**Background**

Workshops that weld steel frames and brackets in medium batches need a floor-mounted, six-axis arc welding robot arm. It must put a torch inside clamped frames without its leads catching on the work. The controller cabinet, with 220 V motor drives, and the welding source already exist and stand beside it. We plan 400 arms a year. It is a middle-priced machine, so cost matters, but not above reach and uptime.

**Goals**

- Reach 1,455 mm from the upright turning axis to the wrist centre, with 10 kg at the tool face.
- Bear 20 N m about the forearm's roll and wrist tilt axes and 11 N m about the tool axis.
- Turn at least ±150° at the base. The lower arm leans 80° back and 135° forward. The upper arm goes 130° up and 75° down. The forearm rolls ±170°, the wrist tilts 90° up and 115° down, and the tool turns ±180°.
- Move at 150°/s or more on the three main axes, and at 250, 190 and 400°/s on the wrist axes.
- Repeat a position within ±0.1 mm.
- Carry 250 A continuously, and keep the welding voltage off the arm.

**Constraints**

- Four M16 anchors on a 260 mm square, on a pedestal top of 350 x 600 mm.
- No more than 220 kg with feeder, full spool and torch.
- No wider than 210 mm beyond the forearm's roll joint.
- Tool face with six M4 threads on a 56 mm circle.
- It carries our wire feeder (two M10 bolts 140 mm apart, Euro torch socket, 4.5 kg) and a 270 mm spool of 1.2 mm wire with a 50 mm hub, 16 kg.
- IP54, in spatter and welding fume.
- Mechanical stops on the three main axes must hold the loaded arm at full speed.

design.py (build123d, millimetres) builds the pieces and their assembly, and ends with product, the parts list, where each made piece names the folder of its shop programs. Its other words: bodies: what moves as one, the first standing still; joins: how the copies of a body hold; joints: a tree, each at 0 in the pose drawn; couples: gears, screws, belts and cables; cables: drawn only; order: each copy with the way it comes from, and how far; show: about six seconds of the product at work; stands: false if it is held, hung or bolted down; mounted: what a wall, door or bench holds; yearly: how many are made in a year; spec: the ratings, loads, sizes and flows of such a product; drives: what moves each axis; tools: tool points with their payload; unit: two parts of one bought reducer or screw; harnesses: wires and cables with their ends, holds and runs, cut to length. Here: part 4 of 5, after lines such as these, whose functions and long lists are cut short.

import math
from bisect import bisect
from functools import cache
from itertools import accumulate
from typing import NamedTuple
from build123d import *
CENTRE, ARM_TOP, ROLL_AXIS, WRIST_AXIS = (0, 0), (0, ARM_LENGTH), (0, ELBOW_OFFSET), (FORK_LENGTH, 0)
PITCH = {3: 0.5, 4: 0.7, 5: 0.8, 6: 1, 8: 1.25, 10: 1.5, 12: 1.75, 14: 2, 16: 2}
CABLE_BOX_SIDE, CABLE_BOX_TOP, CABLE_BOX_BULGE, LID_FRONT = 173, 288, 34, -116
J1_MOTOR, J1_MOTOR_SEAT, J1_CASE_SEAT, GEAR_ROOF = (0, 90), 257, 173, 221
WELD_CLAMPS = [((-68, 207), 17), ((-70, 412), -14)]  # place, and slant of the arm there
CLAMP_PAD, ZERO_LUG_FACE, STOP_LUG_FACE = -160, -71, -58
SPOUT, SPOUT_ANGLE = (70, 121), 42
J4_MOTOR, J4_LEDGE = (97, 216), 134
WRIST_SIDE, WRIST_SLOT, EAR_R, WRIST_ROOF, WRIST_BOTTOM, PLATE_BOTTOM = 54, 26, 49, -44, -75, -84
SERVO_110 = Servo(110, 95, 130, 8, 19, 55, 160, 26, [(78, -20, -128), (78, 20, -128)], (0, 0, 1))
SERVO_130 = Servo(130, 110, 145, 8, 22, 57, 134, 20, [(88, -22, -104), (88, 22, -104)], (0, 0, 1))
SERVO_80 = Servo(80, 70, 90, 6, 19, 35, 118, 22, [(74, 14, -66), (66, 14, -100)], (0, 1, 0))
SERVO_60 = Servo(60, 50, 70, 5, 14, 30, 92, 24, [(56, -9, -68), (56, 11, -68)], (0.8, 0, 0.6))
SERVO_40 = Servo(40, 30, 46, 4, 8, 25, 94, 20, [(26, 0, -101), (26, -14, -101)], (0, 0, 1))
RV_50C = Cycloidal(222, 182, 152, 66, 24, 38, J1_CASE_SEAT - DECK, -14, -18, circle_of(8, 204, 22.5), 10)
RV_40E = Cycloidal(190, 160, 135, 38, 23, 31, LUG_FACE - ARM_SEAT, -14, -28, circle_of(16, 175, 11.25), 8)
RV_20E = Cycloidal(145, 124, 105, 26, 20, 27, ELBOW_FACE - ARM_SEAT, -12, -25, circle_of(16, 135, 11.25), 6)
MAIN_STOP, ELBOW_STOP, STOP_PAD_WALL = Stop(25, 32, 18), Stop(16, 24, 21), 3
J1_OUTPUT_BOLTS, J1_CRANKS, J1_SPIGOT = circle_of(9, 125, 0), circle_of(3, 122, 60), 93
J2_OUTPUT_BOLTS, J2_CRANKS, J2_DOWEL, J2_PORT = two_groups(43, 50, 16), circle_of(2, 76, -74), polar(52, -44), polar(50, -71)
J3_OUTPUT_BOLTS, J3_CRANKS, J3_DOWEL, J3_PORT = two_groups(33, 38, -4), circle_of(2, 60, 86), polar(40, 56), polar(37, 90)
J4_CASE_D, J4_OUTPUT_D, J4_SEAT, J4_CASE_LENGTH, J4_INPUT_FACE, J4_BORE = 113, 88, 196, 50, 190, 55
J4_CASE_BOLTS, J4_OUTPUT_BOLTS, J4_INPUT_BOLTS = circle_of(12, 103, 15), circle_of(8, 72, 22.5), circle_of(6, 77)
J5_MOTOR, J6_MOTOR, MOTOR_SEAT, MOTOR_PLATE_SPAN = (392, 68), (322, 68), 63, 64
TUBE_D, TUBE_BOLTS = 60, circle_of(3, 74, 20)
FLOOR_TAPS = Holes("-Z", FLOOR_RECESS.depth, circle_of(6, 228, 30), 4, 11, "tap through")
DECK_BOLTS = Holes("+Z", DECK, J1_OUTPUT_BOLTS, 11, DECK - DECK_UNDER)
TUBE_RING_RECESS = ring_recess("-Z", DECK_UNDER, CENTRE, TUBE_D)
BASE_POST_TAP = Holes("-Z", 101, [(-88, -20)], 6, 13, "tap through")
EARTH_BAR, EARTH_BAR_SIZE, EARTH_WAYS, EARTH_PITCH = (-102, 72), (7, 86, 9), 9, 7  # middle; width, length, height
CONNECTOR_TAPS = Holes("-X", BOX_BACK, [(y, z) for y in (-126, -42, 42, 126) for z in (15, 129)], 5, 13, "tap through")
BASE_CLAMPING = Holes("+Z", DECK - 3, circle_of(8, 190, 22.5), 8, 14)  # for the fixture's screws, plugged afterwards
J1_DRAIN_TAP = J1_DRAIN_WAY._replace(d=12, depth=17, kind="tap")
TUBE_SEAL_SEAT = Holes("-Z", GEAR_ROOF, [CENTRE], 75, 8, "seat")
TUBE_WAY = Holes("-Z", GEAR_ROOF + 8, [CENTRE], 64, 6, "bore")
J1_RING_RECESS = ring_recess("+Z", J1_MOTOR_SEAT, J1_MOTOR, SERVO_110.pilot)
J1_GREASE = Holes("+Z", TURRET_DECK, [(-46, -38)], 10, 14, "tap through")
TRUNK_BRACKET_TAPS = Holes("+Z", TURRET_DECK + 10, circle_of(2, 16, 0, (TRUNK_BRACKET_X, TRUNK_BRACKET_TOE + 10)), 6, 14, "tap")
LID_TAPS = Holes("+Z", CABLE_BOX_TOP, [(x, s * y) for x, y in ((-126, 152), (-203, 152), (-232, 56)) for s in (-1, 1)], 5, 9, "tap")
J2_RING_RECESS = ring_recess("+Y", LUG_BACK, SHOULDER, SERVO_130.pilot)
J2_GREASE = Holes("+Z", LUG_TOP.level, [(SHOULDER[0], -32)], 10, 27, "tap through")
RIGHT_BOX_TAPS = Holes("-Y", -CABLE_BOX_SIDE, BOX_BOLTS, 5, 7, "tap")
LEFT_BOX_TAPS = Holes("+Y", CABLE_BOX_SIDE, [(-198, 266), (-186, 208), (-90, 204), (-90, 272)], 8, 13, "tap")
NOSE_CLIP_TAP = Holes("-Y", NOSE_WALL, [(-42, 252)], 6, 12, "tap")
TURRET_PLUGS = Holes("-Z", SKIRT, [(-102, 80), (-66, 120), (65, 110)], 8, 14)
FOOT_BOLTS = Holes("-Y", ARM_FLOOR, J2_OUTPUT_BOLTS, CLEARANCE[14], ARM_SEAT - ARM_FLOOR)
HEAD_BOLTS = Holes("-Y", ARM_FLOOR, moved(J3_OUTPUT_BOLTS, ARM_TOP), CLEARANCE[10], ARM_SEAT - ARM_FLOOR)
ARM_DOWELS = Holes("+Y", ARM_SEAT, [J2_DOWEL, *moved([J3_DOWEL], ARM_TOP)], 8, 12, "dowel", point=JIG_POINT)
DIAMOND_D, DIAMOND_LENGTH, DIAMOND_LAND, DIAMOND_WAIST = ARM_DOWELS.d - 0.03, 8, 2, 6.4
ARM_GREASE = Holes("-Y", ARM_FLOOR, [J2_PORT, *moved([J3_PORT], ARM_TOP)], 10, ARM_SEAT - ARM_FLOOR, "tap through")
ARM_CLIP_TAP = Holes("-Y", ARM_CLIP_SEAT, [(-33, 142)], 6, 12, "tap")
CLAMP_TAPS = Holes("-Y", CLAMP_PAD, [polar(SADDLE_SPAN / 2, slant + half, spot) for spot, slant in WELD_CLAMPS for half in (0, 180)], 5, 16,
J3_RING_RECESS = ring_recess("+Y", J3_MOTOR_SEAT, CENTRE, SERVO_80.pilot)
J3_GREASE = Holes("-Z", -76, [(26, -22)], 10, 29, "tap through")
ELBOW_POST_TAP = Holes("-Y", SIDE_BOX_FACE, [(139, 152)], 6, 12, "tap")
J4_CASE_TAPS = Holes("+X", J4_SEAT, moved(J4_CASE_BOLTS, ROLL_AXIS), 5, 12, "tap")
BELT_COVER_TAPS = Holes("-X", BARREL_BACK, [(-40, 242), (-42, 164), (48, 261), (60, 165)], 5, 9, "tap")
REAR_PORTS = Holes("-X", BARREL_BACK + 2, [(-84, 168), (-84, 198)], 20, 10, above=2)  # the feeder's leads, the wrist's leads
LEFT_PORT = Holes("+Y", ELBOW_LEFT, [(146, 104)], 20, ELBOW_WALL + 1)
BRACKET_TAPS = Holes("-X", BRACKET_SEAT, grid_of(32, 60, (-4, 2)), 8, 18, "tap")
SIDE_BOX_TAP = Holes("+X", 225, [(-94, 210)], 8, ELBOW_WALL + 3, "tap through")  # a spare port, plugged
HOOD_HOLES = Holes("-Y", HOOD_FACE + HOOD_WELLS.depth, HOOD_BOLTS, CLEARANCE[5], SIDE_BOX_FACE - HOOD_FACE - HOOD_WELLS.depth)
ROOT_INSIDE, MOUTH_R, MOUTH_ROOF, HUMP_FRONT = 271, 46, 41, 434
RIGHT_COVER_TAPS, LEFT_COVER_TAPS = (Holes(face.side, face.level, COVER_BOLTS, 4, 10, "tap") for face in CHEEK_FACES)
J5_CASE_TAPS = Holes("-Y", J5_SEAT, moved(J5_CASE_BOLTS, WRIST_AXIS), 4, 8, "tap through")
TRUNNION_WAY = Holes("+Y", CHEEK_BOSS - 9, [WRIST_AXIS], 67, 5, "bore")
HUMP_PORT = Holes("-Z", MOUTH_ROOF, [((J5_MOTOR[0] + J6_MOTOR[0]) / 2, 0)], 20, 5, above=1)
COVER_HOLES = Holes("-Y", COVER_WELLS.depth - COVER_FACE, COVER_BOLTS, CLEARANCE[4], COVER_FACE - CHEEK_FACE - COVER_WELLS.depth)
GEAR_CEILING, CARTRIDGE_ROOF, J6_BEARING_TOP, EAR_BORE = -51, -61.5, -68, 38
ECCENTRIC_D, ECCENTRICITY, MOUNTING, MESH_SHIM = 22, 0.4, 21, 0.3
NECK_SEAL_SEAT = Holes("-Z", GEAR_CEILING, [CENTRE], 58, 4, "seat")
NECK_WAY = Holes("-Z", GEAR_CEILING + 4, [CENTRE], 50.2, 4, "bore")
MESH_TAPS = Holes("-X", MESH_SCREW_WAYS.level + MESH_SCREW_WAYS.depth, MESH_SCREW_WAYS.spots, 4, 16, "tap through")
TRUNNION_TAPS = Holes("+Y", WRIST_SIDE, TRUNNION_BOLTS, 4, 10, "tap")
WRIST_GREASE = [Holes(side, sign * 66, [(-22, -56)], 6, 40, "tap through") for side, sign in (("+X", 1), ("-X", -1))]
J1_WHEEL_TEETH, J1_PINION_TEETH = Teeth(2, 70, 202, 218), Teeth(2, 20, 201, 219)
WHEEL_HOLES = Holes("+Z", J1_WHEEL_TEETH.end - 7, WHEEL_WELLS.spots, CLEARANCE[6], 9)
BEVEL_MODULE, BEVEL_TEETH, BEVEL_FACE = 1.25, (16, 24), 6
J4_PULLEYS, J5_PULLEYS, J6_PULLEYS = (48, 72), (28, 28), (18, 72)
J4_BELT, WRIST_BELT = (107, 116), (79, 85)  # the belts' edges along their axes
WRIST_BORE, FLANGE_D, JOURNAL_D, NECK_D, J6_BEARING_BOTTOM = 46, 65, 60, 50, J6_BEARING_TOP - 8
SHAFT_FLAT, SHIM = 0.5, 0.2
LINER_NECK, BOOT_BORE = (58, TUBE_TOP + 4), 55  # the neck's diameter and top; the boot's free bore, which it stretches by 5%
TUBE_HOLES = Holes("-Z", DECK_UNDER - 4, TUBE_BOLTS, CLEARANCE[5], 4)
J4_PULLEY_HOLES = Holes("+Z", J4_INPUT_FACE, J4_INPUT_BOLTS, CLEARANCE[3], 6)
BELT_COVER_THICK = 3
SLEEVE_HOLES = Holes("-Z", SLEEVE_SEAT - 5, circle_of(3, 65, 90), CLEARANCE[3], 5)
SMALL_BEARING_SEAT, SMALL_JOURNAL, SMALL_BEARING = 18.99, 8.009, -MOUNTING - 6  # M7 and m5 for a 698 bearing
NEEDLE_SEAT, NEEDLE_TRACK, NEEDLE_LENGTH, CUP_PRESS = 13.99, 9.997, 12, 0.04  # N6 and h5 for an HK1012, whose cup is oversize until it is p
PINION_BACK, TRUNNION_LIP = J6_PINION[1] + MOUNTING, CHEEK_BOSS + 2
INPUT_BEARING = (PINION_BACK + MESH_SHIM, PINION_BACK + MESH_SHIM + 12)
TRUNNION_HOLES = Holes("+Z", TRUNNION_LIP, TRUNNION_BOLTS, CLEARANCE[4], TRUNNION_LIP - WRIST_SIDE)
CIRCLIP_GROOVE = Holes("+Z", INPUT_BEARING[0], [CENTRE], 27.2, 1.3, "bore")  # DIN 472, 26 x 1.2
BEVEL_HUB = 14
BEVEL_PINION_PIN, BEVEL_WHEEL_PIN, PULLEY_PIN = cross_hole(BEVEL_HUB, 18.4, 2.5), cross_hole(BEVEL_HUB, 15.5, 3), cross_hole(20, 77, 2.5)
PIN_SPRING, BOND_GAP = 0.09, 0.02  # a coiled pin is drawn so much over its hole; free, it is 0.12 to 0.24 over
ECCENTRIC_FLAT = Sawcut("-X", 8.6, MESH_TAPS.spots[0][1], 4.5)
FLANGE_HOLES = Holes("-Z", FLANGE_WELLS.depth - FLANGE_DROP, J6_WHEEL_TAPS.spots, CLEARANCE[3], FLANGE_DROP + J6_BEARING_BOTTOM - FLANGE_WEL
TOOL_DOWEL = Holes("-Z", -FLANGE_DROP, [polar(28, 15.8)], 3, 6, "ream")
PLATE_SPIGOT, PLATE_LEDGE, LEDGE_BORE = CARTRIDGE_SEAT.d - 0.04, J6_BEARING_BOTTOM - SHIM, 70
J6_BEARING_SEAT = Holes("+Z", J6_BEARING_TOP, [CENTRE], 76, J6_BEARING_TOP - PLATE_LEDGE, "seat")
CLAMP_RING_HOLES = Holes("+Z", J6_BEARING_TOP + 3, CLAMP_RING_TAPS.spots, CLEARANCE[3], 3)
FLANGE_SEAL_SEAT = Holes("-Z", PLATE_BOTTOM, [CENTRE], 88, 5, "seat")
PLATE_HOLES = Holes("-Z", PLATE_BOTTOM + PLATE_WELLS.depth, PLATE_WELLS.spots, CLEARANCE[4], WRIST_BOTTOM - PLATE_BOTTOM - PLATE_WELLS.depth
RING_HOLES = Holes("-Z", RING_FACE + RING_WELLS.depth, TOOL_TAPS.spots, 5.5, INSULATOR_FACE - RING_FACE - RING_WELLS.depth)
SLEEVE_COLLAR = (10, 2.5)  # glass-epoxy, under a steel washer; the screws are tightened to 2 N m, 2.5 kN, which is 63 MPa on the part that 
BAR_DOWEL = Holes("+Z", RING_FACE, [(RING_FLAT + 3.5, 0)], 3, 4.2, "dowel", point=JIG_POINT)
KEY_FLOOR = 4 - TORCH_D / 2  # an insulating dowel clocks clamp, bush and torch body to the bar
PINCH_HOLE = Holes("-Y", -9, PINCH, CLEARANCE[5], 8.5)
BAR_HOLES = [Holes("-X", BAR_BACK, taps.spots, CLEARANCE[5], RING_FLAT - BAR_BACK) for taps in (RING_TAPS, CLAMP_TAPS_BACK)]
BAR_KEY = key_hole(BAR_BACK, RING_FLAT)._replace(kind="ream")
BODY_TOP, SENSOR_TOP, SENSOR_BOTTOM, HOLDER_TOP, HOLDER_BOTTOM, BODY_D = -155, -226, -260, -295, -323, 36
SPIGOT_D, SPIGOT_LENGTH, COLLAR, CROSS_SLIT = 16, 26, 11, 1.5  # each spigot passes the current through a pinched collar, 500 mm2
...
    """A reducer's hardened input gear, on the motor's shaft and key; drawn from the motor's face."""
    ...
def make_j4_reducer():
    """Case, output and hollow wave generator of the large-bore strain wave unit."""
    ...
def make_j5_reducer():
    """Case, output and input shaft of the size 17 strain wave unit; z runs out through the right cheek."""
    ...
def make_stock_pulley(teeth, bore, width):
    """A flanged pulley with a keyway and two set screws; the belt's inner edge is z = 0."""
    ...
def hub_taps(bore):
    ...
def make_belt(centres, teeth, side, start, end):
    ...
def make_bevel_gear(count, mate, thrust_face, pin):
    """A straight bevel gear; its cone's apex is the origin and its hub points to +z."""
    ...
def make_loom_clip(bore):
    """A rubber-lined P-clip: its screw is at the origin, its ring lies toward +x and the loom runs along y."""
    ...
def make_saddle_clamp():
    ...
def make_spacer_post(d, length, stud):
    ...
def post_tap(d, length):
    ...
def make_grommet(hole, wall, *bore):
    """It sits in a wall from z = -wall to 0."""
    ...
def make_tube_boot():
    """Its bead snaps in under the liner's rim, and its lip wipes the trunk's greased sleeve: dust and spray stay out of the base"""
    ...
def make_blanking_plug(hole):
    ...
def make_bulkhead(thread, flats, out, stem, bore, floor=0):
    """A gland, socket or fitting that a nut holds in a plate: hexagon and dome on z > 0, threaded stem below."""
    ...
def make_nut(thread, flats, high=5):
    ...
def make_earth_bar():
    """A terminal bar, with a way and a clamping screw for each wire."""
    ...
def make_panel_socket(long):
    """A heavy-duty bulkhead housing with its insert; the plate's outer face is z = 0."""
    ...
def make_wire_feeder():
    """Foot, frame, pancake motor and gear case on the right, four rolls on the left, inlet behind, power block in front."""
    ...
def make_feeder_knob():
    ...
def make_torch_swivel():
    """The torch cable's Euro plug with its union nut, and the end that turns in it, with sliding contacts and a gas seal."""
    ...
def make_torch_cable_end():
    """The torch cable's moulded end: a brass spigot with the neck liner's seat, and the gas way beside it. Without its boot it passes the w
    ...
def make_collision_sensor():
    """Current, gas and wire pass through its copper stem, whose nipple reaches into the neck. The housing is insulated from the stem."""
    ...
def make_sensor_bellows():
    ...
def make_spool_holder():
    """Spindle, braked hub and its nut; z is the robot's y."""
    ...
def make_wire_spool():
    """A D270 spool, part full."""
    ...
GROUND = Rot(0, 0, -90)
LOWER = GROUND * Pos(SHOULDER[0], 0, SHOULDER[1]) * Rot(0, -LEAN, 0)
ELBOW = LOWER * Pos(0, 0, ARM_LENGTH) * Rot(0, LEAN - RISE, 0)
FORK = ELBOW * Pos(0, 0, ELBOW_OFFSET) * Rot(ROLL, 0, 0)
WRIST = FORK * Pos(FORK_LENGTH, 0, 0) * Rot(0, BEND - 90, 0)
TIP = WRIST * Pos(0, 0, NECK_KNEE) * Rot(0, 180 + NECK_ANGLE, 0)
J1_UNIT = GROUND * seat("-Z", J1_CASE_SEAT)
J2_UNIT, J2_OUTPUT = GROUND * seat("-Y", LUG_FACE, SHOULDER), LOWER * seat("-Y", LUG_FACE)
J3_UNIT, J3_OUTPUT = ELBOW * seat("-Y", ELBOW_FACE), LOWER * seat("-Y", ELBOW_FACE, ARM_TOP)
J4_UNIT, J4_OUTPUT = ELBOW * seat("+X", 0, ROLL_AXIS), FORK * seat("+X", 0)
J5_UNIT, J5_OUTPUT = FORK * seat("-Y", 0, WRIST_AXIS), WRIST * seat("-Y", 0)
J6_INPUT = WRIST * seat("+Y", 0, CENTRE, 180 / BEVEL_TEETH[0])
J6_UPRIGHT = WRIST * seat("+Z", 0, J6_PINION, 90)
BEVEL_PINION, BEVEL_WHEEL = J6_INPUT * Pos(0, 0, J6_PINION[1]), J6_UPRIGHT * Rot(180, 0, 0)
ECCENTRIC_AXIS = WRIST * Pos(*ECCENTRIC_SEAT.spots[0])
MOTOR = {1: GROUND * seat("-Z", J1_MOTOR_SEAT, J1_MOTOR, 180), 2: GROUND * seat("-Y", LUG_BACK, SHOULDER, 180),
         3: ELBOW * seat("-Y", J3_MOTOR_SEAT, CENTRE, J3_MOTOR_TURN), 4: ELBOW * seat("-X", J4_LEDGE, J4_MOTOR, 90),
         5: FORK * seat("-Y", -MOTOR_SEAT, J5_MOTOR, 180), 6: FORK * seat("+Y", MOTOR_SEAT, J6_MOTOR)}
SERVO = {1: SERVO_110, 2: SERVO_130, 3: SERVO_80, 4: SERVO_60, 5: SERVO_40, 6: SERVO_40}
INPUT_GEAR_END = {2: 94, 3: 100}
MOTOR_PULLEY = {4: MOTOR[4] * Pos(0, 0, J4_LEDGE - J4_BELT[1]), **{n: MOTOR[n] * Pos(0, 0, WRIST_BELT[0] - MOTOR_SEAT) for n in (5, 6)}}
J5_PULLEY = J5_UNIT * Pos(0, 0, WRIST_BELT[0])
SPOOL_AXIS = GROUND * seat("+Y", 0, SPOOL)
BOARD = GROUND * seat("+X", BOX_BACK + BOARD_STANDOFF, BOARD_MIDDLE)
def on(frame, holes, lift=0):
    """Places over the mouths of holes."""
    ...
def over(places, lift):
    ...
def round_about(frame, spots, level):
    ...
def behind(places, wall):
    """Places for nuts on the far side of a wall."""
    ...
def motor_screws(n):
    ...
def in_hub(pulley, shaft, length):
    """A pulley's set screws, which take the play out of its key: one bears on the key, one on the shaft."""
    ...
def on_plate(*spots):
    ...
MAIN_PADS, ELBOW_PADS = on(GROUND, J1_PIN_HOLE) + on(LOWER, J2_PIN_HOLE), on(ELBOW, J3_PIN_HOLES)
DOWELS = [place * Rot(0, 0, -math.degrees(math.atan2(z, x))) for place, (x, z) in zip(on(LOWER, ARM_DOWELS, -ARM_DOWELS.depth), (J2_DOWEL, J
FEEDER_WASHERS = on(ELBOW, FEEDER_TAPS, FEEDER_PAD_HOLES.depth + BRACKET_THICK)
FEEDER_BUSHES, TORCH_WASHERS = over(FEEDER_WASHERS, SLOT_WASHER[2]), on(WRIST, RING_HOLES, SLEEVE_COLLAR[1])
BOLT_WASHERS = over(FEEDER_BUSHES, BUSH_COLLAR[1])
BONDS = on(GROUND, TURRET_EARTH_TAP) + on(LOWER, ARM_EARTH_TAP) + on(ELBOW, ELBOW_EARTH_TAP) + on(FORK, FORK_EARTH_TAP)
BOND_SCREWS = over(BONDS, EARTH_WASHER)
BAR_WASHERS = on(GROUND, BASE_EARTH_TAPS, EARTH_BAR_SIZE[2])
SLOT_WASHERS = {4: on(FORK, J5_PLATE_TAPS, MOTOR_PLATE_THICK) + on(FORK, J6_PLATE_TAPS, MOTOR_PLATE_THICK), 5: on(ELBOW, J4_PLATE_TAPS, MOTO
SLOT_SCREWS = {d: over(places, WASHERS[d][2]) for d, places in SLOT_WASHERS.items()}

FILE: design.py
TRUNK_CLIPS = [on(GROUND, BASE_POST_TAP, BASE_POST)[0] * Rot(0, 0, -90 - CLIP_SPLAY), on(GROUND, TRUNK_CLIP_TAP)[0] * Rot(0, 0, 180)]
LOOM_CLIPS = [on(GROUND, NOSE_CLIP_TAP)[0] * Rot(0, 0, -32), on(LOWER, ARM_CLIP_TAP)[0] * Rot(0, 0, 184),
              on(ELBOW, ELBOW_POST_TAP, ELBOW_POST)[0] * Rot(0, 0, SPOUT_ANGLE + 90)]
SADDLES = [LOWER * seat("-Y", CLAMP_PAD, spot, slant) for spot, slant in WELD_CLAMPS]
GLAND_SEAT = GROUND * seat("-Y", -CABLE_BOX_SIDE - PLATE_THICK, GLAND)
CONDUIT_SEAT = GROUND * seat("+X", CONDUIT_FACE, CONDUIT_FOOT)
GROMMETS = on(ELBOW, REAR_PORTS, -0.6) + on(ELBOW, LEFT_PORT, 0.2) + on(FORK, HUMP_PORT)

CAP, BUTTON, SET = "ISO4762", "ISO7380", "ISO4026"
SCREWS = {  # name: standard, thread, length, body, places. Cap screws are class 12.9; all but the earth screws go in with thread locker, which also seals plugs and output screws
    "Floor screw": (BUTTON, 4, 10, "base", on(GROUND, FLOOR_TAPS, FLOOR_THICK)),
    "Connector plate screw": (CAP, 5, 12, "base", on(GROUND, CONNECTOR_TAPS, PANEL_THICK)),
    "Socket screw": (CAP, 4, 8, "base", on(GROUND, SOCKET_TAPS, 4)),
    "Plate earth screw": (CAP, 6, 10, "base", on(GROUND, EARTH_TAP, EARTH_WASHER)),
    "Base earth screw": (CAP, 4, 16, "base", over(BAR_WASHERS, EARTH_WASHER)),
    "Turret earth screw": (CAP, 5, 8, "turret", BOND_SCREWS[:1]),
    "Arm earth screw": (CAP, 5, 8, "lower arm", BOND_SCREWS[1:2]),
    "Elbow earth screw": (CAP, 5, 8, "elbow", BOND_SCREWS[2:3]),
    "Fork earth screw": (CAP, 5, 8, "fork", BOND_SCREWS[3:]),
    "Board screw": (CAP, 3, 6, "base", round_about(BOARD, BOARD_BOLTS, BOARD_THICK)),
    "Tube screw": (CAP, 5, 10, "base", on(GROUND, TUBE_HOLES)),
    "Base grease plug": (SET, 12, 12, "base", on(GROUND, J1_DRAIN_TAP, -1.5)),
    "J1 carrier screw": (CAP, 10, 35, "base", behind(on(GROUND, DECK_BOLTS), DECK_BOLTS.depth)),
    "Base clip screw": (CAP, 6, 12, "base", over(TRUNK_CLIPS[:1], 2)),
    "J1 case screw": (CAP, 10, 40, "turret", round_about(J1_UNIT, RV_50C.case_bolts, RV_50C.thick)),
    "Centre gear screw": (CAP, 6, 20, "J1 centre gear", on(GROUND, WHEEL_HOLES)),
    "J1 pinion screw": (CAP, 6, 16, "J1 rotor", over([MOTOR[1]], J1_MOTOR_SEAT - J1_PINION_TEETH.start + 3)),
    "J1 motor screw": (CAP, 8, 25, "turret", motor_screws(1)),
    "J2 motor screw": (CAP, 8, 25, "turret", motor_screws(2)),
    "J2 case screw": (CAP, 8, 40, "turret", round_about(J2_UNIT, RV_40E.case_bolts, RV_40E.thick)),
    "J2 gear screw": (CAP, 6, 45, "J2 rotor", over([MOTOR[2]], INPUT_GEAR_END[2] - 7)),
    "Turret grease plug": (SET, 10, 10, "turret", on(GROUND, J1_GREASE) + on(GROUND, J2_GREASE, -1)),
    "Lid screw": (CAP, 5, 8, "turret", on(GROUND, LID_TAPS, LID_THICK)),
    "Side plate screw": (BUTTON, 5, 8, "turret", on(GROUND, RIGHT_BOX_TAPS, PLATE_THICK)),
    "Spool bracket screw": (BUTTON, 8, 16, "turret", on(GROUND, LEFT_BOX_TAPS, BRACKET_THICK)),
    "Spindle screw": (CAP, 12, 25, "turret", on(SPOOL_AXIS, SPINDLE_TAP, BRACKET_THICK)),

    "Trunk bracket screw": (CAP, 6, 16, "turret", on(GROUND, TRUNK_BRACKET_TAPS, BRACKET_THICK)),
    "Turret clip screw": (CAP, 6, 12, "turret", over([TRUNK_CLIPS[1], LOOM_CLIPS[0]], 2)),
    "J2 output screw": (CAP, 14, 40, "lower arm", on(LOWER, FOOT_BOLTS)),
    "J3 output screw": (CAP, 10, 35, "lower arm", on(LOWER, HEAD_BOLTS)),
    "Arm grease plug": (SET, 10, 10, "lower arm", on(LOWER, ARM_GREASE, -1)),
    "Arm clip screw": (CAP, 6, 10, "lower arm", over(LOOM_CLIPS[1:2], 2)),
    "Saddle screw": (CAP, 5, 10, "lower arm", on(LOWER, CLAMP_TAPS, 2.5)),
    "J3 case screw": (CAP, 6, 35, "elbow", round_about(J3_UNIT, RV_20E.case_bolts, RV_20E.thick)),
    "J3 motor screw": (CAP, 6, 20, "elbow", motor_screws(3)),
    "J3 gear screw": (CAP, 6, 70, "J3 rotor", over([MOTOR[3]], INPUT_GEAR_END[3] - 7)),
    "Elbow grease plug": (SET, 10, 10, "elbow", on(ELBOW, J3_GREASE, -1)),
    "Side box plug": (SET, 8, 8, "elbow", on(ELBOW, SIDE_BOX_TAP, -2)),
    "Elbow clip screw": (CAP, 6, 10, "elbow", over(LOOM_CLIPS[2:], 2)),
    "Hood screw": (CAP, 5, 40, "elbow", on(ELBOW, HOOD_HOLES)),
    "J4 case screw": (CAP, 5, 60, "elbow", on(ELBOW, J4_CASE_TAPS, J4_CASE_LENGTH)),
    "J4 motor screw": (CAP, 5, 12, "elbow", motor_screws(4)),
    "J4 plate screw": (CAP, 5, 16, "elbow", SLOT_SCREWS[5]),
    "J4 pulley screw": (CAP, 3, 10, "J4 input", behind(on(J4_UNIT, J4_PULLEY_HOLES), J4_PULLEY_HOLES.depth)),
    "J4 set screw": (SET, 3, 5, "J4 rotor", in_hub(MOTOR_PULLEY[4], SERVO_60.shaft, 5)),
    "Belt cover screw": (BUTTON, 5, 10, "elbow", on(ELBOW, BELT_COVER_TAPS, BELT_COVER_THICK)),
    "Sleeve screw": (BUTTON, 3, 8, "elbow", on(J4_UNIT, SLEEVE_HOLES)),
    "Feeder bracket screw": (CAP, 8, 20, "elbow", on(ELBOW, BRACKET_TAPS, BRACKET_THICK)),
    "Feeder bolt": (CAP, 10, 35, "elbow", over(BOLT_WASHERS, BOLT_WASHER[2])),
    "Feeder case screw": (CAP, 4, 8, "elbow", [place for taps in FEEDER_CASE_TAPS for place in on(ELBOW, taps)]),
    "J4 output screw": (CAP, 5, 20, "fork", round_about(J4_OUTPUT, J4_OUTPUT_BOLTS, ROOT_INSIDE)),
    "J5 motor screw": (CAP, 4, 10, "fork", motor_screws(5)),
    "J6 motor screw": (CAP, 4, 10, "fork", motor_screws(6)),
    "J5 plate screw": (CAP, 4, 12, "fork", SLOT_SCREWS[4][:2]),
    "J6 plate screw": (CAP, 4, 12, "fork", SLOT_SCREWS[4][2:]),
    "J5 case screw": (CAP, 4, 12, "fork", on(FORK, J5_CASE_TAPS, 6)),
    "Right cover screw": (CAP, 4, 20, "fork", on(FORK, RIGHT_COVER_TAPS, COVER_HOLES.depth)),
    "Left cover screw": (CAP, 4, 20, "fork", on(FORK, LEFT_COVER_TAPS, COVER_HOLES.depth)),
    "J5 motor set screw": (SET, 3, 4, "J5 rotor", in_hub(MOTOR_PULLEY[5], 8, 4)),
    "J5 input set screw": (SET, 3, 4, "J5 input", in_hub(J5_PULLEY, 8, 4)),
    "J6 motor set screw": (SET, 3, 4, "J6 rotor", in_hub(MOTOR_PULLEY[6], 8, 4)),
    "J5 output screw": (CAP, 5, 12, "wrist", on(J5_OUTPUT, J5_OUTPUT_TAPS, 6)),
    "Trunnion screw": (CAP, 4, 25, "wrist", on(WRIST, TRUNNION_TAPS, TRUNNION_HOLES.depth)),
    "Wrist plate screw": (CAP, 4, 12, "wrist", on(WRIST, PLATE_HOLES)),
    "Clamp ring screw": (CAP, 3, 8, "wrist", on(WRIST, CLAMP_RING_HOLES)),
    "Wrist grease plug": (SET, 6, 6, "wrist", [on(WRIST, tap, -0.6)[0] for tap in WRIST_GREASE]),
    "Mesh screw": (SET, 4, 12, "wrist", [WRIST * seat("-X", -ECCENTRICITY - ECCENTRIC_FLAT.root - 12, spot) for spot in MESH_TAPS.spots]),
    "Flange screw": (CAP, 3, 16, "flange", on(WRIST, FLANGE_HOLES)),
    "Torch ring screw": (CAP, 4, 20, "flange", over(TORCH_WASHERS, WASHERS[4][2])),
    "Torch bar screw": (CAP, 5, 16, "flange", on(WRIST, BAR_HOLES[0])),
    "Bar foot screw": (CAP, 5, 16, "flange", on(WRIST, BAR_HOLES[1])),
    "Torch clamp screw": (CAP, 5, 25, "flange", on(WRIST, PINCH_HOLE)),
    "Torch body screw": (SET, 5, 10, "flange", [WRIST * seat("-Y", SHAFT_FLAT - SPIGOT_D / 2 - 10, BODY_TAP.spots[0])]),
    "Cable pinch screw": (CAP, 4, 16, "flange", on(WRIST, UPPER_COLLAR[3])),
    "Sensor pinch screw": (CAP, 4, 16, "flange", on(WRIST, LOWER_COLLAR[3])),
    "Neck screw": (CAP, 4, 25, "flange", on(WRIST, HOLDER_HOLES)),
}


def screws(name):
    standard, d, length, _, places = SCREWS[name]
    return placed(places, make_screw(standard, d, length))


def placed(places, piece):
    return [place * piece for place in places]


if __name__ == "__main__":
    j4_case, j4_output, j4_cam = make_j4_reducer()
    j5_case, j5_output, j5_cam = make_j5_reducer()
    spindle, spool_hub, spool_nut = make_spool_holder()
    small_inner, small_outer = make_bearing(8, 19, 6)
    cheek_inner, cheek_outer = make_bearing(55, 72, 9)
    roller_inner, roller_outer = make_crossed_roller(JOURNAL_D, J6_BEARING_SEAT.d, J6_BEARING_TOP - J6_BEARING_BOTTOM)
    input_inner, input_outer = make_crossed_roller(10, 26, INPUT_BEARING[1] - INPUT_BEARING[0])
    torch_plug, torch_swivel = make_torch_swivel()
    input_bearing, pinion_bearing = J6_INPUT * Pos(0, 0, INPUT_BEARING[0]), J6_UPRIGHT * Pos(0, 0, SMALL_BEARING)
    cheek_bearing = on(FORK, TRUNNION_WAY)[0]
    assembly = Compound(children=[
        GROUND * make_base(),  # Base-1
        GROUND * make_floor_plate(),  # Floor plate-1
        GROUND * make_connector_plate(),  # Connector plate-1
        on_plate(POWER_SOCKET[0])[0] * make_panel_socket(POWER_SOCKET[1]),  # Power socket-1
        on_plate(SIGNAL_SOCKET[0])[0] * make_panel_socket(SIGNAL_SOCKET[1]),  # Signal socket-1
        on_plate(WELD_SOCKET)[0] * make_bulkhead(25, 32, 22, 17, 13, 10),  # Welding socket-1
        *placed(on_plate(*GAS_FITTINGS), make_bulkhead(14, 17, 14, 15, 6)),  # Gas fitting
        *placed(behind(on_plate(WELD_SOCKET), PANEL_THICK) + behind([GLAND_SEAT], PLATE_THICK), make_nut(25, 30)),  # Lock nut M25
        *placed(behind(on_plate(*GAS_FITTINGS), PANEL_THICK) + behind([CONDUIT_SEAT], BRACKET_THICK), make_nut(14, 17)),  # Lock nut M14
        on(GROUND, EARTH_TAP)[0] * tube(11, 6.4, 0, EARTH_WASHER),  # Earth lock washer-1
        GROUND * make_earth_bar(),  # Earth bar-1
        *placed(BAR_WASHERS, tube(8, 4.3, 0, EARTH_WASHER)),  # Bar lock washer
        *placed(BONDS, tube(10, 5.3, 0, EARTH_WASHER)),  # Bond lock washer
        on_plate(*EARTH_TAP.spots)[0] * make_nut(6, 10, 5.2),  # Earth nut-1
        *placed(on(GROUND, BASE_CLAMPING), make_blanking_plug(BASE_CLAMPING.d)),  # Deck plug
        *placed(on(GROUND, BOARD_TAPS), make_spacer_post(3, BOARD_STANDOFF, 4)),  # Board spacer
        BOARD * make_encoder_board(),  # Encoder board-1
        GROUND * make_cable_tube(),  # Cable tube-1
        GROUND * make_tube_liner(),  # Tube liner-1
        GROUND * make_tube_boot(),  # Tube boot-1
        on(GROUND, TUBE_RING_RECESS, -0.8)[0] * make_o_ring(TUBE_D),  # Tube O-ring-1
        on(GROUND, BASE_POST_TAP)[0] * make_spacer_post(6, BASE_POST, 9),  # Base post-1
        *placed(TRUNK_CLIPS, make_loom_clip(TRUNK_D)),  # Trunk clip
        *placed(LOOM_CLIPS, make_loom_clip(LOOM_D)),  # Loom clip
        *placed(MAIN_PADS, make_main_stop_pin()),  # Main stop pin
        *placed(MAIN_PADS, make_stop_pad(MAIN_STOP)),  # Main stop pad
        *placed(ELBOW_PADS, make_stop_pin()),  # Stop pin
        *placed(ELBOW_PADS, make_stop_pad(ELBOW_STOP)),  # Stop pad
        J1_UNIT * make_cycloidal_carrier(RV_50C, J1_CRANKS),  # J1 reducer carrier-1
        J1_UNIT * make_cycloidal_case(RV_50C),  # J1 reducer case-1
        J1_UNIT * make_j1_input_sleeve(),  # J1 reducer input-1
        J1_UNIT * Pos(0, 0, -5) * make_o_ring(RV_50C.pilot - 3.6),  # J1 case O-ring-1
        J1_UNIT * Pos(0, 0, RV_50C.face - 0.8) * make_o_ring(face_ring_bore(RV_50C)),  # J1 face O-ring-1
        GROUND * make_j1_centre_gear(),  # J1 centre gear-1
        GROUND * make_turret(),  # Turret-1
        *placed(on(GROUND, TURRET_PLUGS), make_blanking_plug(TURRET_PLUGS.d)),  # Turret plug
        on(GROUND, TUBE_WAY)[0] * make_lip_seal(TUBE_D - 0.4, TUBE_SEAL_SEAT.d, 8),  # Tube seal-1
        MOTOR[1] * make_servo_case(SERVO_110),  # J1 motor-1
        MOTOR[1] * make_servo_rotor(SERVO_110),  # J1 motor rotor-1
        on(GROUND, J1_RING_RECESS, -0.8)[0] * make_o_ring(SERVO_110.pilot),  # J1 motor O-ring-1
        GROUND * seat("+Z", 0, J1_MOTOR, 180) * make_j1_pinion(),  # J1 pinion-1
        GROUND * seat("-Z", J1_PINION_TEETH.start, J1_MOTOR) * tube(28, 6.4, 0, 3),  # Shaft end washer-1
        GROUND * make_box_lid(),  # Box lid-1
        GROUND * make_box_side_plate(),  # Box side plate-1
        GROUND * seat("-Y", -CABLE_BOX_SIDE - PLATE_THICK, SPARE_PORT) * make_grommet(FITTING_HOLE, PLATE_THICK),  # Blanking grommet-1
        *placed([GLAND_SEAT, ELBOW * WELD_ENTRY], make_bulkhead(25, 34, 26, 10, WELD_CABLE_D)),  # Cable gland
        GROUND * make_trunk_bracket(),  # Trunk bracket-1
        GROUND * make_spool_bracket(),  # Spool bracket-1
        SPOOL_AXIS * spindle,  # Spool spindle-1
        SPOOL_AXIS * spool_hub,  # Spool hub-1
        SPOOL_AXIS * spool_nut,  # Spool nut-1
        SPOOL_AXIS * make_wire_spool(),  # Wire spool-1
        CONDUIT_SEAT * make_bulkhead(14, 19, 30, 12, 4),  # Conduit fitting-1
        J2_UNIT * make_cycloidal_case(RV_40E),  # J2 reducer case-1
        J2_OUTPUT * make_cycloidal_carrier(RV_40E, J2_CRANKS, J2_DOWEL),  # J2 reducer carrier-1
        MOTOR[2] * make_input_gear(SERVO_130, RV_40E, INPUT_GEAR_END[2]),  # J2 input gear-1
        J2_UNIT * Pos(0, 0, -5) * make_o_ring(RV_40E.pilot - 3.6),  # J2 case O-ring-1
        J2_OUTPUT * Pos(0, 0, RV_40E.face - 0.8) * make_o_ring(face_ring_bore(RV_40E)),  # J2 face O-ring-1
        MOTOR[2] * make_servo_case(SERVO_130),  # J2 motor-1
        MOTOR[2] * make_servo_rotor(SERVO_130),  # J2 motor rotor-1
        on(GROUND, J2_RING_RECESS, -0.8)[0] * make_o_ring(SERVO_130.pilot),  # J2 motor O-ring-1
        LOWER * make_lower_arm(),  # Lower arm-1
        *placed(DOWELS, make_dowel()),  # Dowel
        *placed(SADDLES, make_saddle_clamp()),  # Saddle clamp
        J3_UNIT * make_cycloidal_case(RV_20E),  # J3 reducer case-1
        J3_OUTPUT * make_cycloidal_carrier(RV_20E, J3_CRANKS, J3_DOWEL),  # J3 reducer carrier-1
        MOTOR[3] * make_input_gear(SERVO_80, RV_20E, INPUT_GEAR_END[3]),  # J3 input gear-1
        J3_UNIT * Pos(0, 0, -5) * make_o_ring(RV_20E.pilot - 3.6),  # J3 case O-ring-1
        J3_OUTPUT * Pos(0, 0, RV_20E.face - 0.8) * make_o_ring(face_ring_bore(RV_20E)),  # J3 face O-ring-1
        MOTOR[3] * make_servo_case(SERVO_80),  # J3 motor-1
        MOTOR[3] * make_servo_rotor(SERVO_80),  # J3 motor rotor-1
        on(ELBOW, J3_RING_RECESS, -0.8)[0] * make_o_ring(SERVO_80.pilot),  # J3 motor O-ring-1
        ELBOW * make_elbow_housing(),  # Elbow housing-1
        ELBOW * make_cable_hood(),  # Cable hood-1
        on(ELBOW, ELBOW_POST_TAP)[0] * make_spacer_post(6, ELBOW_POST, 9),  # Elbow post-1
        ELBOW * make_spout_seal(),  # Spout seal-1
        GROMMETS[0] * make_grommet(REAR_PORTS.d, REAR_WALL, GROMMET_BORE),  # Rear grommet-1
        GROMMETS[1] * make_grommet(REAR_PORTS.d, REAR_WALL, WRIST_LEADS_D),  # Wrist lead grommet-1
        GROMMETS[2] * make_grommet(LEFT_PORT.d, 7.4, GROMMET_BORE),  # Side grommet-1
        J4_UNIT * j4_case,  # J4 reducer case-1
        J4_OUTPUT * j4_output,  # J4 reducer output-1
        J4_UNIT * j4_cam,  # J4 wave generator-1
        J4_UNIT * make_j4_pulley(),  # J4 pulley-1
        MOTOR[4] * Rot(0, 0, -90) * make_j4_motor_plate(),  # J4 motor plate-1
        MOTOR[4] * make_servo_case(SERVO_60),  # J4 motor-1
        MOTOR[4] * make_servo_rotor(SERVO_60),  # J4 motor rotor-1
        MOTOR_PULLEY[4] * make_stock_pulley(J4_PULLEYS[0], SERVO_60.shaft, 9),  # J4 motor pulley-1
        ELBOW * make_belt((J4_MOTOR, ROLL_AXIS), J4_PULLEYS, "+X", *J4_BELT),  # J4 belt-1
        ELBOW * make_belt_cover(),  # Belt cover-1
        J4_UNIT * make_roll_sleeve(),  # Roll sleeve-1
        ELBOW * make_feeder_bracket(),  # Feeder bracket-1
        ELBOW * make_feeder_insulator(),  # Feeder insulator-1
        *placed(FEEDER_BUSHES, make_shoulder_bush(10.2, 12.8, 12.5, *BUSH_COLLAR)),  # Feeder bush
        ELBOW * make_wire_feeder(),  # Wire feeder-1
        ELBOW * Pos(*FEEDER_KNOB) * make_feeder_knob(),  # Feeder knob-1
        J4_UNIT * torch_plug,  # Torch plug-1
        J4_UNIT * torch_swivel,  # Torch swivel-1
        FORK * make_fork(),  # Fork-1
        FORK * make_right_cover(),  # Right cover-1
        FORK * make_left_cover(),  # Left cover-1
        GROMMETS[3] * make_grommet(HUMP_PORT.d, HUMP_PORT.depth, WRIST_LEADS_D),  # Fork grommet-1
        *placed([MOTOR[5], MOTOR[6]], make_wrist_motor_plate()),  # Wrist motor plate
        *placed([MOTOR[5], MOTOR[6]], make_servo_case(SERVO_40)),  # Wrist motor
        *placed([MOTOR[5], MOTOR[6]], make_servo_rotor(SERVO_40)),  # Wrist motor rotor
        *placed([MOTOR_PULLEY[5], J5_PULLEY], make_stock_pulley(J5_PULLEYS[0], 8, 6)),  # J5 pulley
        FORK * make_belt((J5_MOTOR, WRIST_AXIS), J5_PULLEYS, "-Y", *(-y for y in WRIST_BELT)),  # J5 belt-1
        J5_UNIT * j5_case,  # J5 reducer case-1
        J5_OUTPUT * j5_output,  # J5 reducer output-1
        J5_UNIT * j5_cam,  # J5 wave generator-1
        MOTOR_PULLEY[6] * make_stock_pulley(J6_PULLEYS[0], 8, 6),  # J6 motor pulley-1
        FORK * make_belt((J6_MOTOR, WRIST_AXIS), J6_PULLEYS, "+Y", *WRIST_BELT),  # J6 belt-1
        J6_INPUT * make_j6_pulley(),  # J6 pulley-1
        on(J6_INPUT, PULLEY_PIN, -19)[0] * make_pin(PULLEY_PIN.d + PIN_SPRING, 18),  # Pulley pin-1
        J6_INPUT * make_j6_input_shaft(),  # J6 input shaft-1
        input_bearing * input_inner,  # Input bearing inner ring-1
        input_bearing * input_outer,  # Input bearing outer ring-1
        J6_INPUT * tube(14, 10.05, PINION_BACK, INPUT_BEARING[0]),  # Pinion shim-1
        pinion_bearing * small_inner,  # Shaft bearing inner ring-1
        pinion_bearing * small_outer,  # Shaft bearing outer ring-1
        J6_UPRIGHT * tube(NEEDLE_SEAT + CUP_PRESS, 10.03, GEAR_CEILING, GEAR_CEILING + NEEDLE_LENGTH, 0.4),  # Needle bearing-1
        cheek_bearing * cheek_inner,  # Cheek bearing inner ring-1
        cheek_bearing * cheek_outer,  # Cheek bearing outer ring-1
        WRIST * make_wrist_body(),  # Wrist body-1
        WRIST * seat("+Y", 0) * make_trunnion(),  # Trunnion-1
        WRIST * seat("+Y", 0) * make_ear_cap(),  # Ear cap-1
        BEVEL_PINION * make_bevel_gear(*BEVEL_TEETH, 13, BEVEL_PINION_PIN),  # Bevel pinion-1
        on(BEVEL_PINION, BEVEL_PINION_PIN, -BEVEL_HUB)[0] * make_pin(BEVEL_PINION_PIN.d + PIN_SPRING, BEVEL_HUB),  # Bevel pinion pin-1
        BEVEL_WHEEL * make_bevel_gear(*BEVEL_TEETH[::-1], 10.5, BEVEL_WHEEL_PIN),  # Bevel wheel-1
        on(BEVEL_WHEEL, BEVEL_WHEEL_PIN, -BEVEL_HUB)[0] * make_pin(BEVEL_WHEEL_PIN.d + PIN_SPRING, BEVEL_HUB),  # Bevel wheel pin-1
        J6_UPRIGHT * make_j6_pinion_shaft(),  # J6 pinion shaft-1
        ECCENTRIC_AXIS * make_eccentric_sleeve(),  # Eccentric sleeve-1
        ECCENTRIC_AXIS * tube(ECCENTRIC_D - 0.1, 16, -MOUNTING, MESH_SHIM - MOUNTING),  # Wheel shim-1
        on(J6_INPUT, CIRCLIP_GROOVE)[0] * make_circlip(),  # Circlip-1
        WRIST * make_j6_hollow_gear(),  # J6 hollow gear-1
        WRIST * Pos(0, 0, J6_BEARING_BOTTOM) * roller_inner,  # Flange bearing inner ring-1
        WRIST * Pos(0, 0, J6_BEARING_BOTTOM) * roller_outer,  # Flange bearing outer ring-1
        on(WRIST, NECK_WAY)[0] * make_lip_seal(NECK_D - 0.3, NECK_SEAL_SEAT.d, 4),  # Neck seal-1
        WRIST * tube(J6_BEARING_SEAT.d - 0.1, LEDGE_BORE, PLATE_LEDGE, J6_BEARING_BOTTOM),  # Bearing shim-1
        WRIST * make_wrist_plate(),  # Wrist plate-1
        WRIST * make_bearing_clamp_ring(),  # Bearing clamp ring-1
        WRIST * Pos(0, 0, PLATE_BOTTOM) * make_lip_seal(FLANGE_D - 0.3, FLANGE_SEAL_SEAT.d, FLANGE_SEAL_SEAT.depth),  # Flange seal-1
        WRIST * make_tool_flange(),  # Tool flange-1
        on(WRIST, TOOL_DOWEL, -5.5)[0] * make_pin(TOOL_DOWEL.d - BOND_GAP, 12),  # Torch dowel-1
        WRIST * make_torch_insulator(),  # Torch insulator-1
        *placed(on(WRIST, RING_HOLES), make_shoulder_bush(4.1, 5.4, RING_HOLES.depth, *SLEEVE_COLLAR)),  # Insulating sleeve

        WRIST * make_torch_ring(),  # Torch ring-1
        WRIST * make_torch_bar(),  # Torch bar-1
        on(WRIST, BAR_DOWEL, -4)[0] * make_pin(BAR_DOWEL.d, 8),  # Bar dowel-1
        WRIST * seat("-X", KEY_FLOOR - 0.5, BAR_KEY.spots[0]) * make_pin(BAR_KEY.d - BOND_GAP, 26),  # Torch key-1
        WRIST * make_torch_clamp(),  # Torch clamp-1
        WRIST * make_torch_bush(),  # Torch bush-1
        WRIST * make_torch_body(),  # Torch body-1
        WRIST * make_torch_cable_end(),  # Torch cable end-1
        WRIST * blank(TORCH_BOOT),  # Torch boot-1
        WRIST * make_collision_sensor(),  # Collision sensor-1
        *placed([WRIST * Pos(0, 0, z) for z in SPIGOT_RINGS], make_o_ring(SPIGOT_D - 3.6)),  # Spigot O-ring
        WRIST * Pos(0, 0, NIPPLE_RING) * make_o_ring(6.2, 1),  # Nipple O-ring-1
        WRIST * neck_tube(LINER_D, 1.6, LINER_TOP, TIP_TAP.level - TIP_THREAD),  # Neck liner-1
        WRIST * make_sensor_bellows(),  # Sensor bellows-1
        WRIST * make_neck_holder(),  # Neck holder-1
        WRIST * make_torch_neck(),  # Torch neck-1
        WRIST * seat("-Y", PEG_END, NECK_PIN.spots[0]) * make_pin(PEG_D, 6),  # Neck pin-1
        WRIST * neck_tube(NECK_TUBE + 2 * NECK_JACKET, NECK_TUBE, HOLDER_BOTTOM, DIFFUSER.outside[0][1]),  # Neck jacket-1
        TIP * make_gas_diffuser(),  # Gas diffuser-1
        TIP * blank(NOZZLE_BUSH),  # Nozzle bush-1
        TIP * make_gas_nozzle(),  # Gas nozzle-1
        on(TIP, TIP_TAP)[0] * turned([(0.7, 1 - TIP_THREAD), (1.3, -TIP_THREAD), (3, -TIP_THREAD), (3, 0), (4, 0), (4, 15), (2.5, 22), (0.7, 22)]),  # Contact tip-1
        *placed(SLOT_WASHERS[4], make_washer(*WASHERS[4])),  # Washer M4
        *placed(TORCH_WASHERS, make_washer(*WASHERS[4])),  # Torch washer
        *placed(SLOT_WASHERS[5], make_washer(*WASHERS[5])),  # Washer M5
        *placed(FEEDER_WASHERS, make_washer(*SLOT_WASHER)),  # Slot washer
        *placed(BOLT_WASHERS, make_washer(*BOLT_WASHER)),  # Washer M10
        *screws("Floor screw"),  # Floor screw
        *screws("Connector plate screw"),  # Connector plate screw
        *screws("Socket screw"),  # Socket screw
        *screws("Plate earth screw"),  # Plate earth screw
        *screws("Base earth screw"),  # Base earth screw
        *screws("Turret earth screw"),  # Turret earth screw
        *screws("Arm earth screw"),  # Arm earth screw
        *screws("Elbow earth screw"),  # Elbow earth screw
        *screws("Fork earth screw"),  # Fork earth screw
        *screws("Board screw"),  # Board screw
        *screws("Tube screw"),  # Tube screw
        *screws("Base grease plug"),  # Base grease plug
        *screws("J1 carrier screw"),  # J1 carrier screw
        *screws("Base clip screw"),  # Base clip screw
        *screws("J1 case screw"),  # J1 case screw
        *screws("Centre gear screw"),  # Centre gear screw
        *screws("J1 pinion screw"),  # J1 pinion screw
        *screws("J1 motor screw"),  # J1 motor screw
        *screws("J2 motor screw"),  # J2 motor screw
        *screws("J2 case screw"),  # J2 case screw
        *screws("J2 gear screw"),  # J2 gear screw
        *screws("Turret grease plug"),  # Turret grease plug
        *screws("Lid screw"),  # Lid screw
        *screws("Side plate screw"),  # Side plate screw
        *screws("Spool bracket screw"),  # Spool bracket screw
        *screws("Spindle screw"),  # Spindle screw
        *screws("Trunk bracket screw"),  # Trunk bracket screw
        *screws("Turret clip screw"),  # Turret clip screw
        *screws("J2 output screw"),  # J2 output screw
        *screws("J3 output screw"),  # J3 output screw
        *screws("Arm grease plug"),  # Arm grease plug
        *screws("Arm clip screw"),  # Arm clip screw
        *screws("Saddle screw"),  # Saddle screw
        *screws("J3 case screw"),  # J3 case screw
        *screws("J3 motor screw"),  # J3 motor screw
        *screws("J3 gear screw"),  # J3 gear screw
        *screws("Elbow grease plug"),  # Elbow grease plug
        *screws("Side box plug"),  # Side box plug
        *screws("Elbow clip screw"),  # Elbow clip screw
        *screws("Hood screw"),  # Hood screw
        *screws("J4 case screw"),  # J4 case screw
        *screws("J4 motor screw"),  # J4 motor screw
        *screws("J4 plate screw"),  # J4 plate screw
        *screws("J4 pulley screw"),  # J4 pulley screw
        *screws("J4 set screw"),  # J4 set screw
        *screws("Belt cover screw"),  # Belt cover screw
        *screws("Sleeve screw"),  # Sleeve screw
        *screws("Feeder bracket screw"),  # Feeder bracket screw
        *screws("Feeder bolt"),  # Feeder bolt
        *screws("Feeder case screw"),  # Feeder case screw
        *screws("J4 output screw"),  # J4 output screw
        *screws("J5 motor screw"),  # J5 motor screw
        *screws("J6 motor screw"),  # J6 motor screw
        *screws("J5 plate screw"),  # J5 plate screw
        *screws("J6 plate screw"),  # J6 plate screw
        *screws("J5 case screw"),  # J5 case screw
        *screws("Right cover screw"),  # Right cover screw
        *screws("Left cover screw"),  # Left cover screw
        *screws("J5 motor set screw"),  # J5 motor set screw
        *screws("J5 input set screw"),  # J5 input set screw
        *screws("J6 motor set screw"),  # J6 motor set screw
        *screws("J5 output screw"),  # J5 output screw
        *screws("Trunnion screw"),  # Trunnion screw
        *screws("Wrist plate screw"),  # Wrist plate screw
        *screws("Clamp ring screw"),  # Clamp ring screw
        *screws("Wrist grease plug"),  # Wrist grease plug
        *screws("Mesh screw"),  # Mesh screw
        *screws("Flange screw"),  # Flange screw
        *screws("Torch ring screw"),  # Torch ring screw
        *screws("Torch bar screw"),  # Torch bar screw
        *screws("Bar foot screw"),  # Bar foot screw
        *screws("Torch clamp screw"),  # Torch clamp screw
        *screws("Torch body screw"),  # Torch body screw
        *screws("Cable pinch screw"),  # Cable pinch screw
        *screws("Sensor pinch screw"),  # Sensor pinch screw
        *screws("Neck screw"),  # Neck screw
    ])


# ---------------------------------------------------------------- The product

BLUE, BLACK, GREY, STEEL, RUBBER = "#1f62a8 paint", "#2c2d2f paint", "#3c3d3f paint", "#77797c paint", "black rubber"
IRON, CAST_ALLOY, ALLOY, SHEET, TOUGH = "ductile iron", "aluminium A356", "aluminium 6061-T6", "mild steel S235", "alloy steel 42CrMo4"
MADE = {
    "Base": (IRON, BLUE), "Turret": (IRON, BLUE), "Lower arm": (IRON, BLUE),
    **dict.fromkeys(["Elbow housing", "Cable hood", "Fork", "Right cover", "Left cover", "Wrist body"], (CAST_ALLOY, BLUE)),
    **dict.fromkeys(["Floor plate", "Connector plate", "Box lid", "Box side plate", "Feeder bracket"], (SHEET, GREY)), "Spool bracket": ("structural steel S355", GREY),
    "Belt cover": (SHEET, BLUE), "Trunk bracket": (SHEET, "zinc steel"), "J4 motor plate": (SHEET, "zinc steel"), "Wrist motor plate": (SHEET, "zinc steel"),
    **dict.fromkeys(["J1 centre gear", "J1 pinion", "J6 pinion shaft", "J6 hollow gear", "J6 input shaft"], (TOUGH, "steel")),
    "Tool flange": (TOUGH, "nickel"), "Cable tube": ("steel C45", "steel"), "Trunnion": ("steel C45", "steel"), "Eccentric sleeve": ("steel C45", "steel"),
    **dict.fromkeys(["J4 pulley", "J6 pulley", "Wrist plate"], (ALLOY, "aluminium")),
    **dict.fromkeys(["Torch ring", "Torch bar", "Torch clamp"], (ALLOY, "#85878a anodised aluminium")),
    "Roll sleeve": ("acetal (POM)", "black plastic"), "Torch insulator": ("phenolic laminate", "dark grey plastic"), "Torch bush": ("phenolic laminate", "dark grey plastic"),
    "Torch body": ("copper", "copper"), "Neck holder": ("copper", "copper"), "Torch neck": ("copper", "copper"), "Gas diffuser": ("copper", "copper"), "Gas nozzle": ("copper", "nickel"),
    "Encoder board": ("FR4", "green plastic"), "Main stop pin": (TOUGH, "blackened steel"), "Tube liner": ("acetal (POM)", "black plastic"), "Feeder insulator": ("phenolic laminate", "dark grey plastic"),
    "Bearing clamp ring": ("steel C45", "steel"),
}


def point(place, *xyz):
    return [round(v, 3) for v in (place * Pos(*xyz or (0, 0, 0))).position]


def heading(place, *xyz):
    return [round(v, 6) for v in ((place * Pos(*xyz or (0, 0, 1))).position - place.position).normalized()]


def tapped(*features):
    return [{"male": False, "d": holes.d, "pitch": PITCH[holes.d], "from": point(mouth), "to": point(mouth, 0, 0, -holes.depth)} for holes in features for mouth in mouths(holes)]


def thread(male, d, pitch, start, end, place=Location()):
    return [{"male": male, "d": d, "pitch": pitch, "from": point(place, 0, 0, start), "to": point(place, 0, 0, end)}]


def bought(name, finish, grams, material="steel", threads=None, **more):
    return {"bought": name, "finish": finish, "material": material, "grams": grams, **({"threads": threads} if threads else {}), **more}


def servo(piece, motor, rating, grams):
    name = f"AC servo motor {motor.frame} frame, 220 V {rating}, with shaft seal, 24 V brake and 17-bit absolute encoder"
    return {piece: bought(name, BLACK, 0.78 * grams), f"{piece} rotor": bought(name, "steel", 0.22 * grams, threads=motor.frame >= 80 and tapped(shaft_end_tap(motor)))}


def post(d, length, stud):
    return bought(f"hexagon spacer M{d} x {length}, male and female", "zinc steel", round(d * d * length / 60), threads=thread(True, d, PITCH[d], 0, -stud) + tapped(post_tap(d, length)))


J1_REDUCER, J2_REDUCER, J3_REDUCER = "hollow cycloidal reducer RV-50C-32.54", "cycloidal reducer RV-40E-121", "cycloidal reducer RV-20E-121"
J4_REDUCER, J5_REDUCER = "large-bore strain wave reducer FBS-32-50-2UH, 113 outside, 55 bore, with crossed roller bearing", "strain wave reducer size 17, 80:1, with input shaft and crossed roller bearing"
FEEDER, SENSOR = "four-roll robot wire feeder 24 V 80 W with gas valve and Euro socket", "torch collision sensor 24 V, spring-loaded, 350 A copper stem in an insulated housing"
SPOOL_HOLDER, SWIVEL = "wire spool holder 50 mm with friction brake", "rotating Euro torch cable connector 350 A, with gas way and two control contacts"
INPUT_BALLS = "double-row angular contact ball bearing 3000-2RS, 10 x 26 x 12"
BOUGHT = {
    **servo("J1 motor", SERVO_110, "1.2 kW, 4 N m", 6400), **servo("J2 motor", SERVO_130, "1.8 kW, 6 N m", 8200), **servo("J3 motor", SERVO_80, "750 W, 2.4 N m", 3200),
    **servo("J4 motor", SERVO_60, "200 W, 0.64 N m", 1300), **servo("Wrist motor", SERVO_40, "150 W, 0.48 N m", 750),
    "J1 reducer case": bought(J1_REDUCER, STEEL, 5200), "J1 reducer carrier": bought(J1_REDUCER, "steel", 8400, threads=tapped(carrier_taps(RV_50C))),
    "J1 reducer input": bought(J1_REDUCER, "steel", 1000, threads=tapped(J1_INPUT_TAPS)),
    "J2 reducer case": bought(J2_REDUCER, STEEL, 3000), "J2 reducer carrier": bought(J2_REDUCER, "steel", 5900, threads=tapped(carrier_taps(RV_40E))), "J2 input gear": bought(J2_REDUCER, "steel", 450),
    "J3 reducer case": bought(J3_REDUCER, STEEL, 1450), "J3 reducer carrier": bought(J3_REDUCER, "steel", 2950, threads=tapped(carrier_taps(RV_20E))), "J3 input gear": bought(J3_REDUCER, "steel", 320),
    "J4 reducer case": bought(J4_REDUCER, "steel", 1100), "J4 reducer output": bought(J4_REDUCER, "steel", 700, threads=tapped(J4_OUTPUT_TAPS)),
    "J4 wave generator": bought(J4_REDUCER, "steel", 400, threads=tapped(J4_INPUT_TAPS)),
    "J5 reducer case": bought(J5_REDUCER, "steel", 420), "J5 reducer output": bought(J5_REDUCER, "steel", 170, threads=tapped(J5_OUTPUT_TAPS)), "J5 wave generator": bought(J5_REDUCER, "steel", 90),
    **{f"J{n} case O-ring": bought(f"O-ring {unit.pilot - 4} x 2 NBR", RUBBER, 2, "rubber NBR") for n, unit in enumerate((RV_50C, RV_40E, RV_20E), 1)},
    **{f"J{n} face O-ring": bought(f"O-ring {face_ring_bore(unit)} x 2 NBR", RUBBER, 2, "rubber NBR") for n, unit in enumerate((RV_50C, RV_40E, RV_20E), 1)},
    **{f"J{n} motor O-ring": bought(f"O-ring {SERVO[n].pilot} x 2 NBR", RUBBER, 1, "rubber NBR") for n in (1, 2, 3)},
    "Tube O-ring": bought(f"O-ring {TUBE_D} x 2 NBR", RUBBER, 0.8, "rubber NBR"), **dict.fromkeys(["Deck plug", "Turret plug"], bought("ribbed blanking plug for an 8 mm hole", RUBBER, 0.7, "rubber NBR")),
    "Spigot O-ring": bought("O-ring 12 x 2 FKM", RUBBER, 0.3, "rubber FKM"), "Nipple O-ring": bought("O-ring 6 x 1 FKM", RUBBER, 0.03, "rubber FKM"),
    "Tube seal": bought("radial shaft seal 60 x 75 x 8", RUBBER, 18, "rubber NBR"), "Neck seal": bought("radial shaft seal 50 x 58 x 4", RUBBER, 5, "rubber FKM"),
    "Flange seal": bought("radial shaft seal 65 x 88 x 5", RUBBER, 20, "rubber FKM"), "Ear cap": bought(f"flanged sealing cap for a {EAR_BORE} mm bore", BLUE, 6, "rubber NBR"),
    "Shaft bearing inner ring": {"bought": "BEARING 698"}, "Shaft bearing outer ring": {"bought": "BEARING 698"},  # the sealed kind, 698-2RS
    "Input bearing inner ring": bought(INPUT_BALLS, "steel", 10), "Input bearing outer ring": bought(INPUT_BALLS, "steel", 18), "Needle bearing": bought("drawn cup needle bearing HK1012, 10 x 14 x 12", "steel", 5),
    "Pinion shim": bought("shim ring 10 x 14, 0.1 to 0.5", "steel", 0.2), "Wheel shim": bought("shim ring 16 x 22, 0.1 to 0.5", "steel", 0.4),
    "Circlip": bought("internal circlip DIN 472, 26 x 1.2", "blackened steel", 1.6, "spring steel", flexible=True), "Bearing shim": bought("shim ring 70 x 76, 0.15 to 0.35 in steps of 0.01", "steel", 1),
    "Cheek bearing inner ring": bought("ball bearing 6811-2RS, 55 x 72 x 9", "steel", 30), "Cheek bearing outer ring": bought("ball bearing 6811-2RS, 55 x 72 x 9", "steel", 53),
    "Flange bearing inner ring": bought("crossed roller bearing RA6008, 60 x 76 x 8", "steel", 42), "Flange bearing outer ring": bought("crossed roller bearing RA6008, 60 x 76 x 8", "steel", 48),
    "J4 motor pulley": bought("timing pulley HTD 48-3M-09, bore 14 with 5 mm keyway", "aluminium", 50, "aluminium", tapped(*hub_taps(14))),
    "J5 pulley": bought("timing pulley HTD 28-3M-06, bore 8 with 3 mm keyway", "aluminium", 16, "aluminium", tapped(*hub_taps(8))),
    "J6 motor pulley": bought("timing pulley HTD 18-3M-06, bore 8 with 3 mm keyway", "aluminium", 7, "aluminium", tapped(*hub_taps(8))),
    "J4 belt": bought("timing belt HTD 378-3M-9", RUBBER, 9, "rubber"), "J5 belt": bought("timing belt HTD 600-3M-6", RUBBER, 9, "rubber"), "J6 belt": bought("timing belt HTD 789-3M-6", RUBBER, 12, "rubber"),
    "Bevel pinion": bought("case-hardened and lapped bevel gear module 1.25, 16 teeth, bore 8", "steel", 11), "Bevel wheel": bought("case-hardened and lapped bevel gear module 1.25, 24 teeth, bore 8", "steel", 22),
    **{name: bought(f"heavy-duty coiled spring pin ISO 8748, {d} x {length}", "steel", round(d * d * length / 220, 1), "spring steel")
       for name, d, length in (("Bevel pinion pin", 2.5, BEVEL_HUB), ("Bevel wheel pin", 3, BEVEL_HUB), ("Pulley pin", 2.5, 18))},
    "Stop pin": bought(f"hardened and ground pull-out pin {ELBOW_STOP.d} g6 x {ELBOW_STOP.sunk + ELBOW_STOP.out}", "blackened steel", 65, threads=tapped(PULLING_TAP)),
    **{name: bought(f"polyurethane buffer sleeve {stop.d} x {stop.d + 2 * STOP_PAD_WALL} x {stop.out}", RUBBER, grams, "TPU") for name, stop, grams in (("Main stop pad", MAIN_STOP, 5.5), ("Stop pad", ELBOW_STOP, 4))},
    "Shaft end washer": bought("shaft end washer 6.4 x 28 x 3", "steel", 14),
    "Dowel": bought(f"hardened diamond locating pin, shank {ARM_DOWELS.d} m6 x {ARM_DOWELS.depth}, head {DIAMOND_D:g} x {DIAMOND_LENGTH}", "blackened steel", 7),
    **{f"Washer M{d}": {"bought": f"ISO7089 M{d}"} for d in WASHERS}, "Torch washer": {"bought": "ISO7089 M4"},
    **{name: bought("heavy washer DIN 6340, {} x {} x {}".format(*sizes), "blackened steel", grams) for name, sizes, grams in (("Slot washer", SLOT_WASHER, 32), ("Washer M10", BOLT_WASHER, 16))},
    "Power socket": bought("heavy-duty panel socket size 24B, 46 pins, 500 V 16 A", "grey paint", 260, "aluminium"),
    "Signal socket": bought("heavy-duty panel socket size 10B, 42 pins, 250 V 10 A", "grey paint", 170, "aluminium"),
    "Welding socket": bought("insulated welding panel socket 70-95, 400 A, with a 120 mm2 terminal", "black plastic", 90, "PA6-GF30", thread(True, 25, 1.5, 0, -17)),  # a brass contact in this insulating body
    "Gas fitting": bought("push-in bulkhead union for 6 mm hose", "nickel", 24, "brass", thread(True, 14, 1, 0, -15)),
    "Conduit fitting": bought("insulating conduit coupling M14", "black plastic", 11, "PA6-GF30", thread(True, 14, 1, 0, -12)),  # keeps the live wire off the earthed bracket
    "Cable gland": bought("nylon cable gland M25 x 1.5", "light grey plastic", 22, "PA6", thread(True, 25, 1.5, 0, -10)),
    "Lock nut M25": bought("lock nut M25 x 1.5", "light grey plastic", 3, "PA6", thread(False, 25, 1.5, 0, 5)),
    "Lock nut M14": bought("lock nut M14 x 1", "nickel", 4, "brass", thread(False, 14, 1, 0, 5)),
    "Earth lock washer": bought("serrated lock washer DIN 6798 A 6.4, under the earth lug", "zinc steel", 0.4), "Earth nut": {"bought": "ISO4032 M6"},
    "Earth bar": bought(f"brass earth terminal bar, {EARTH_WAYS} ways to 10 mm2", "brass", 42, "brass"), "Bar lock washer": bought("serrated lock washer DIN 6798 A 4.3", "zinc steel", 0.2),
    "Bond lock washer": bought("serrated lock washer DIN 6798 A 5.3, under the earth lug", "zinc steel", 0.3),
    "Board spacer": post(3, BOARD_STANDOFF, 4), "Base post": post(6, BASE_POST, 9), "Elbow post": post(6, ELBOW_POST, 9),
    "Trunk clip": bought(f"rubber-lined P-clip DIN 3016, {TRUNK_D} x 15", BLACK, 26), "Loom clip": bought(f"rubber-lined P-clip DIN 3016, {LOOM_D} x 15", BLACK, 21),
    "Tube boot": bought(f"conical cable boot {BOOT_BORE} x {TRUNK_D}, with a bead and a wiping lip", RUBBER, 9, "rubber NBR"), "Saddle clamp": bought(f"cable saddle clamp {WELD_CABLE_D} mm", "dark grey plastic", 6, "PA6"),
    **{f"{place} grommet": bought(f"split cable grommet {port.d} x {bore}", RUBBER, 3, "rubber") for place, port, bore in (
        ("Rear", REAR_PORTS, GROMMET_BORE), ("Side", LEFT_PORT, GROMMET_BORE), ("Wrist lead", REAR_PORTS, WRIST_LEADS_D), ("Fork", HUMP_PORT, WRIST_LEADS_D))},
    "Blanking grommet": bought("blanking grommet for a 14 mm hole", RUBBER, 2, "rubber"), "Spout seal": bought("self-adhesive closed-cell EPDM foam strip 60 x 10, wrapped", RUBBER, 16, "EPDM foam"),
    "Spool spindle": bought(SPOOL_HOLDER, "steel", 380, threads=tapped(SPINDLE_TAP)),
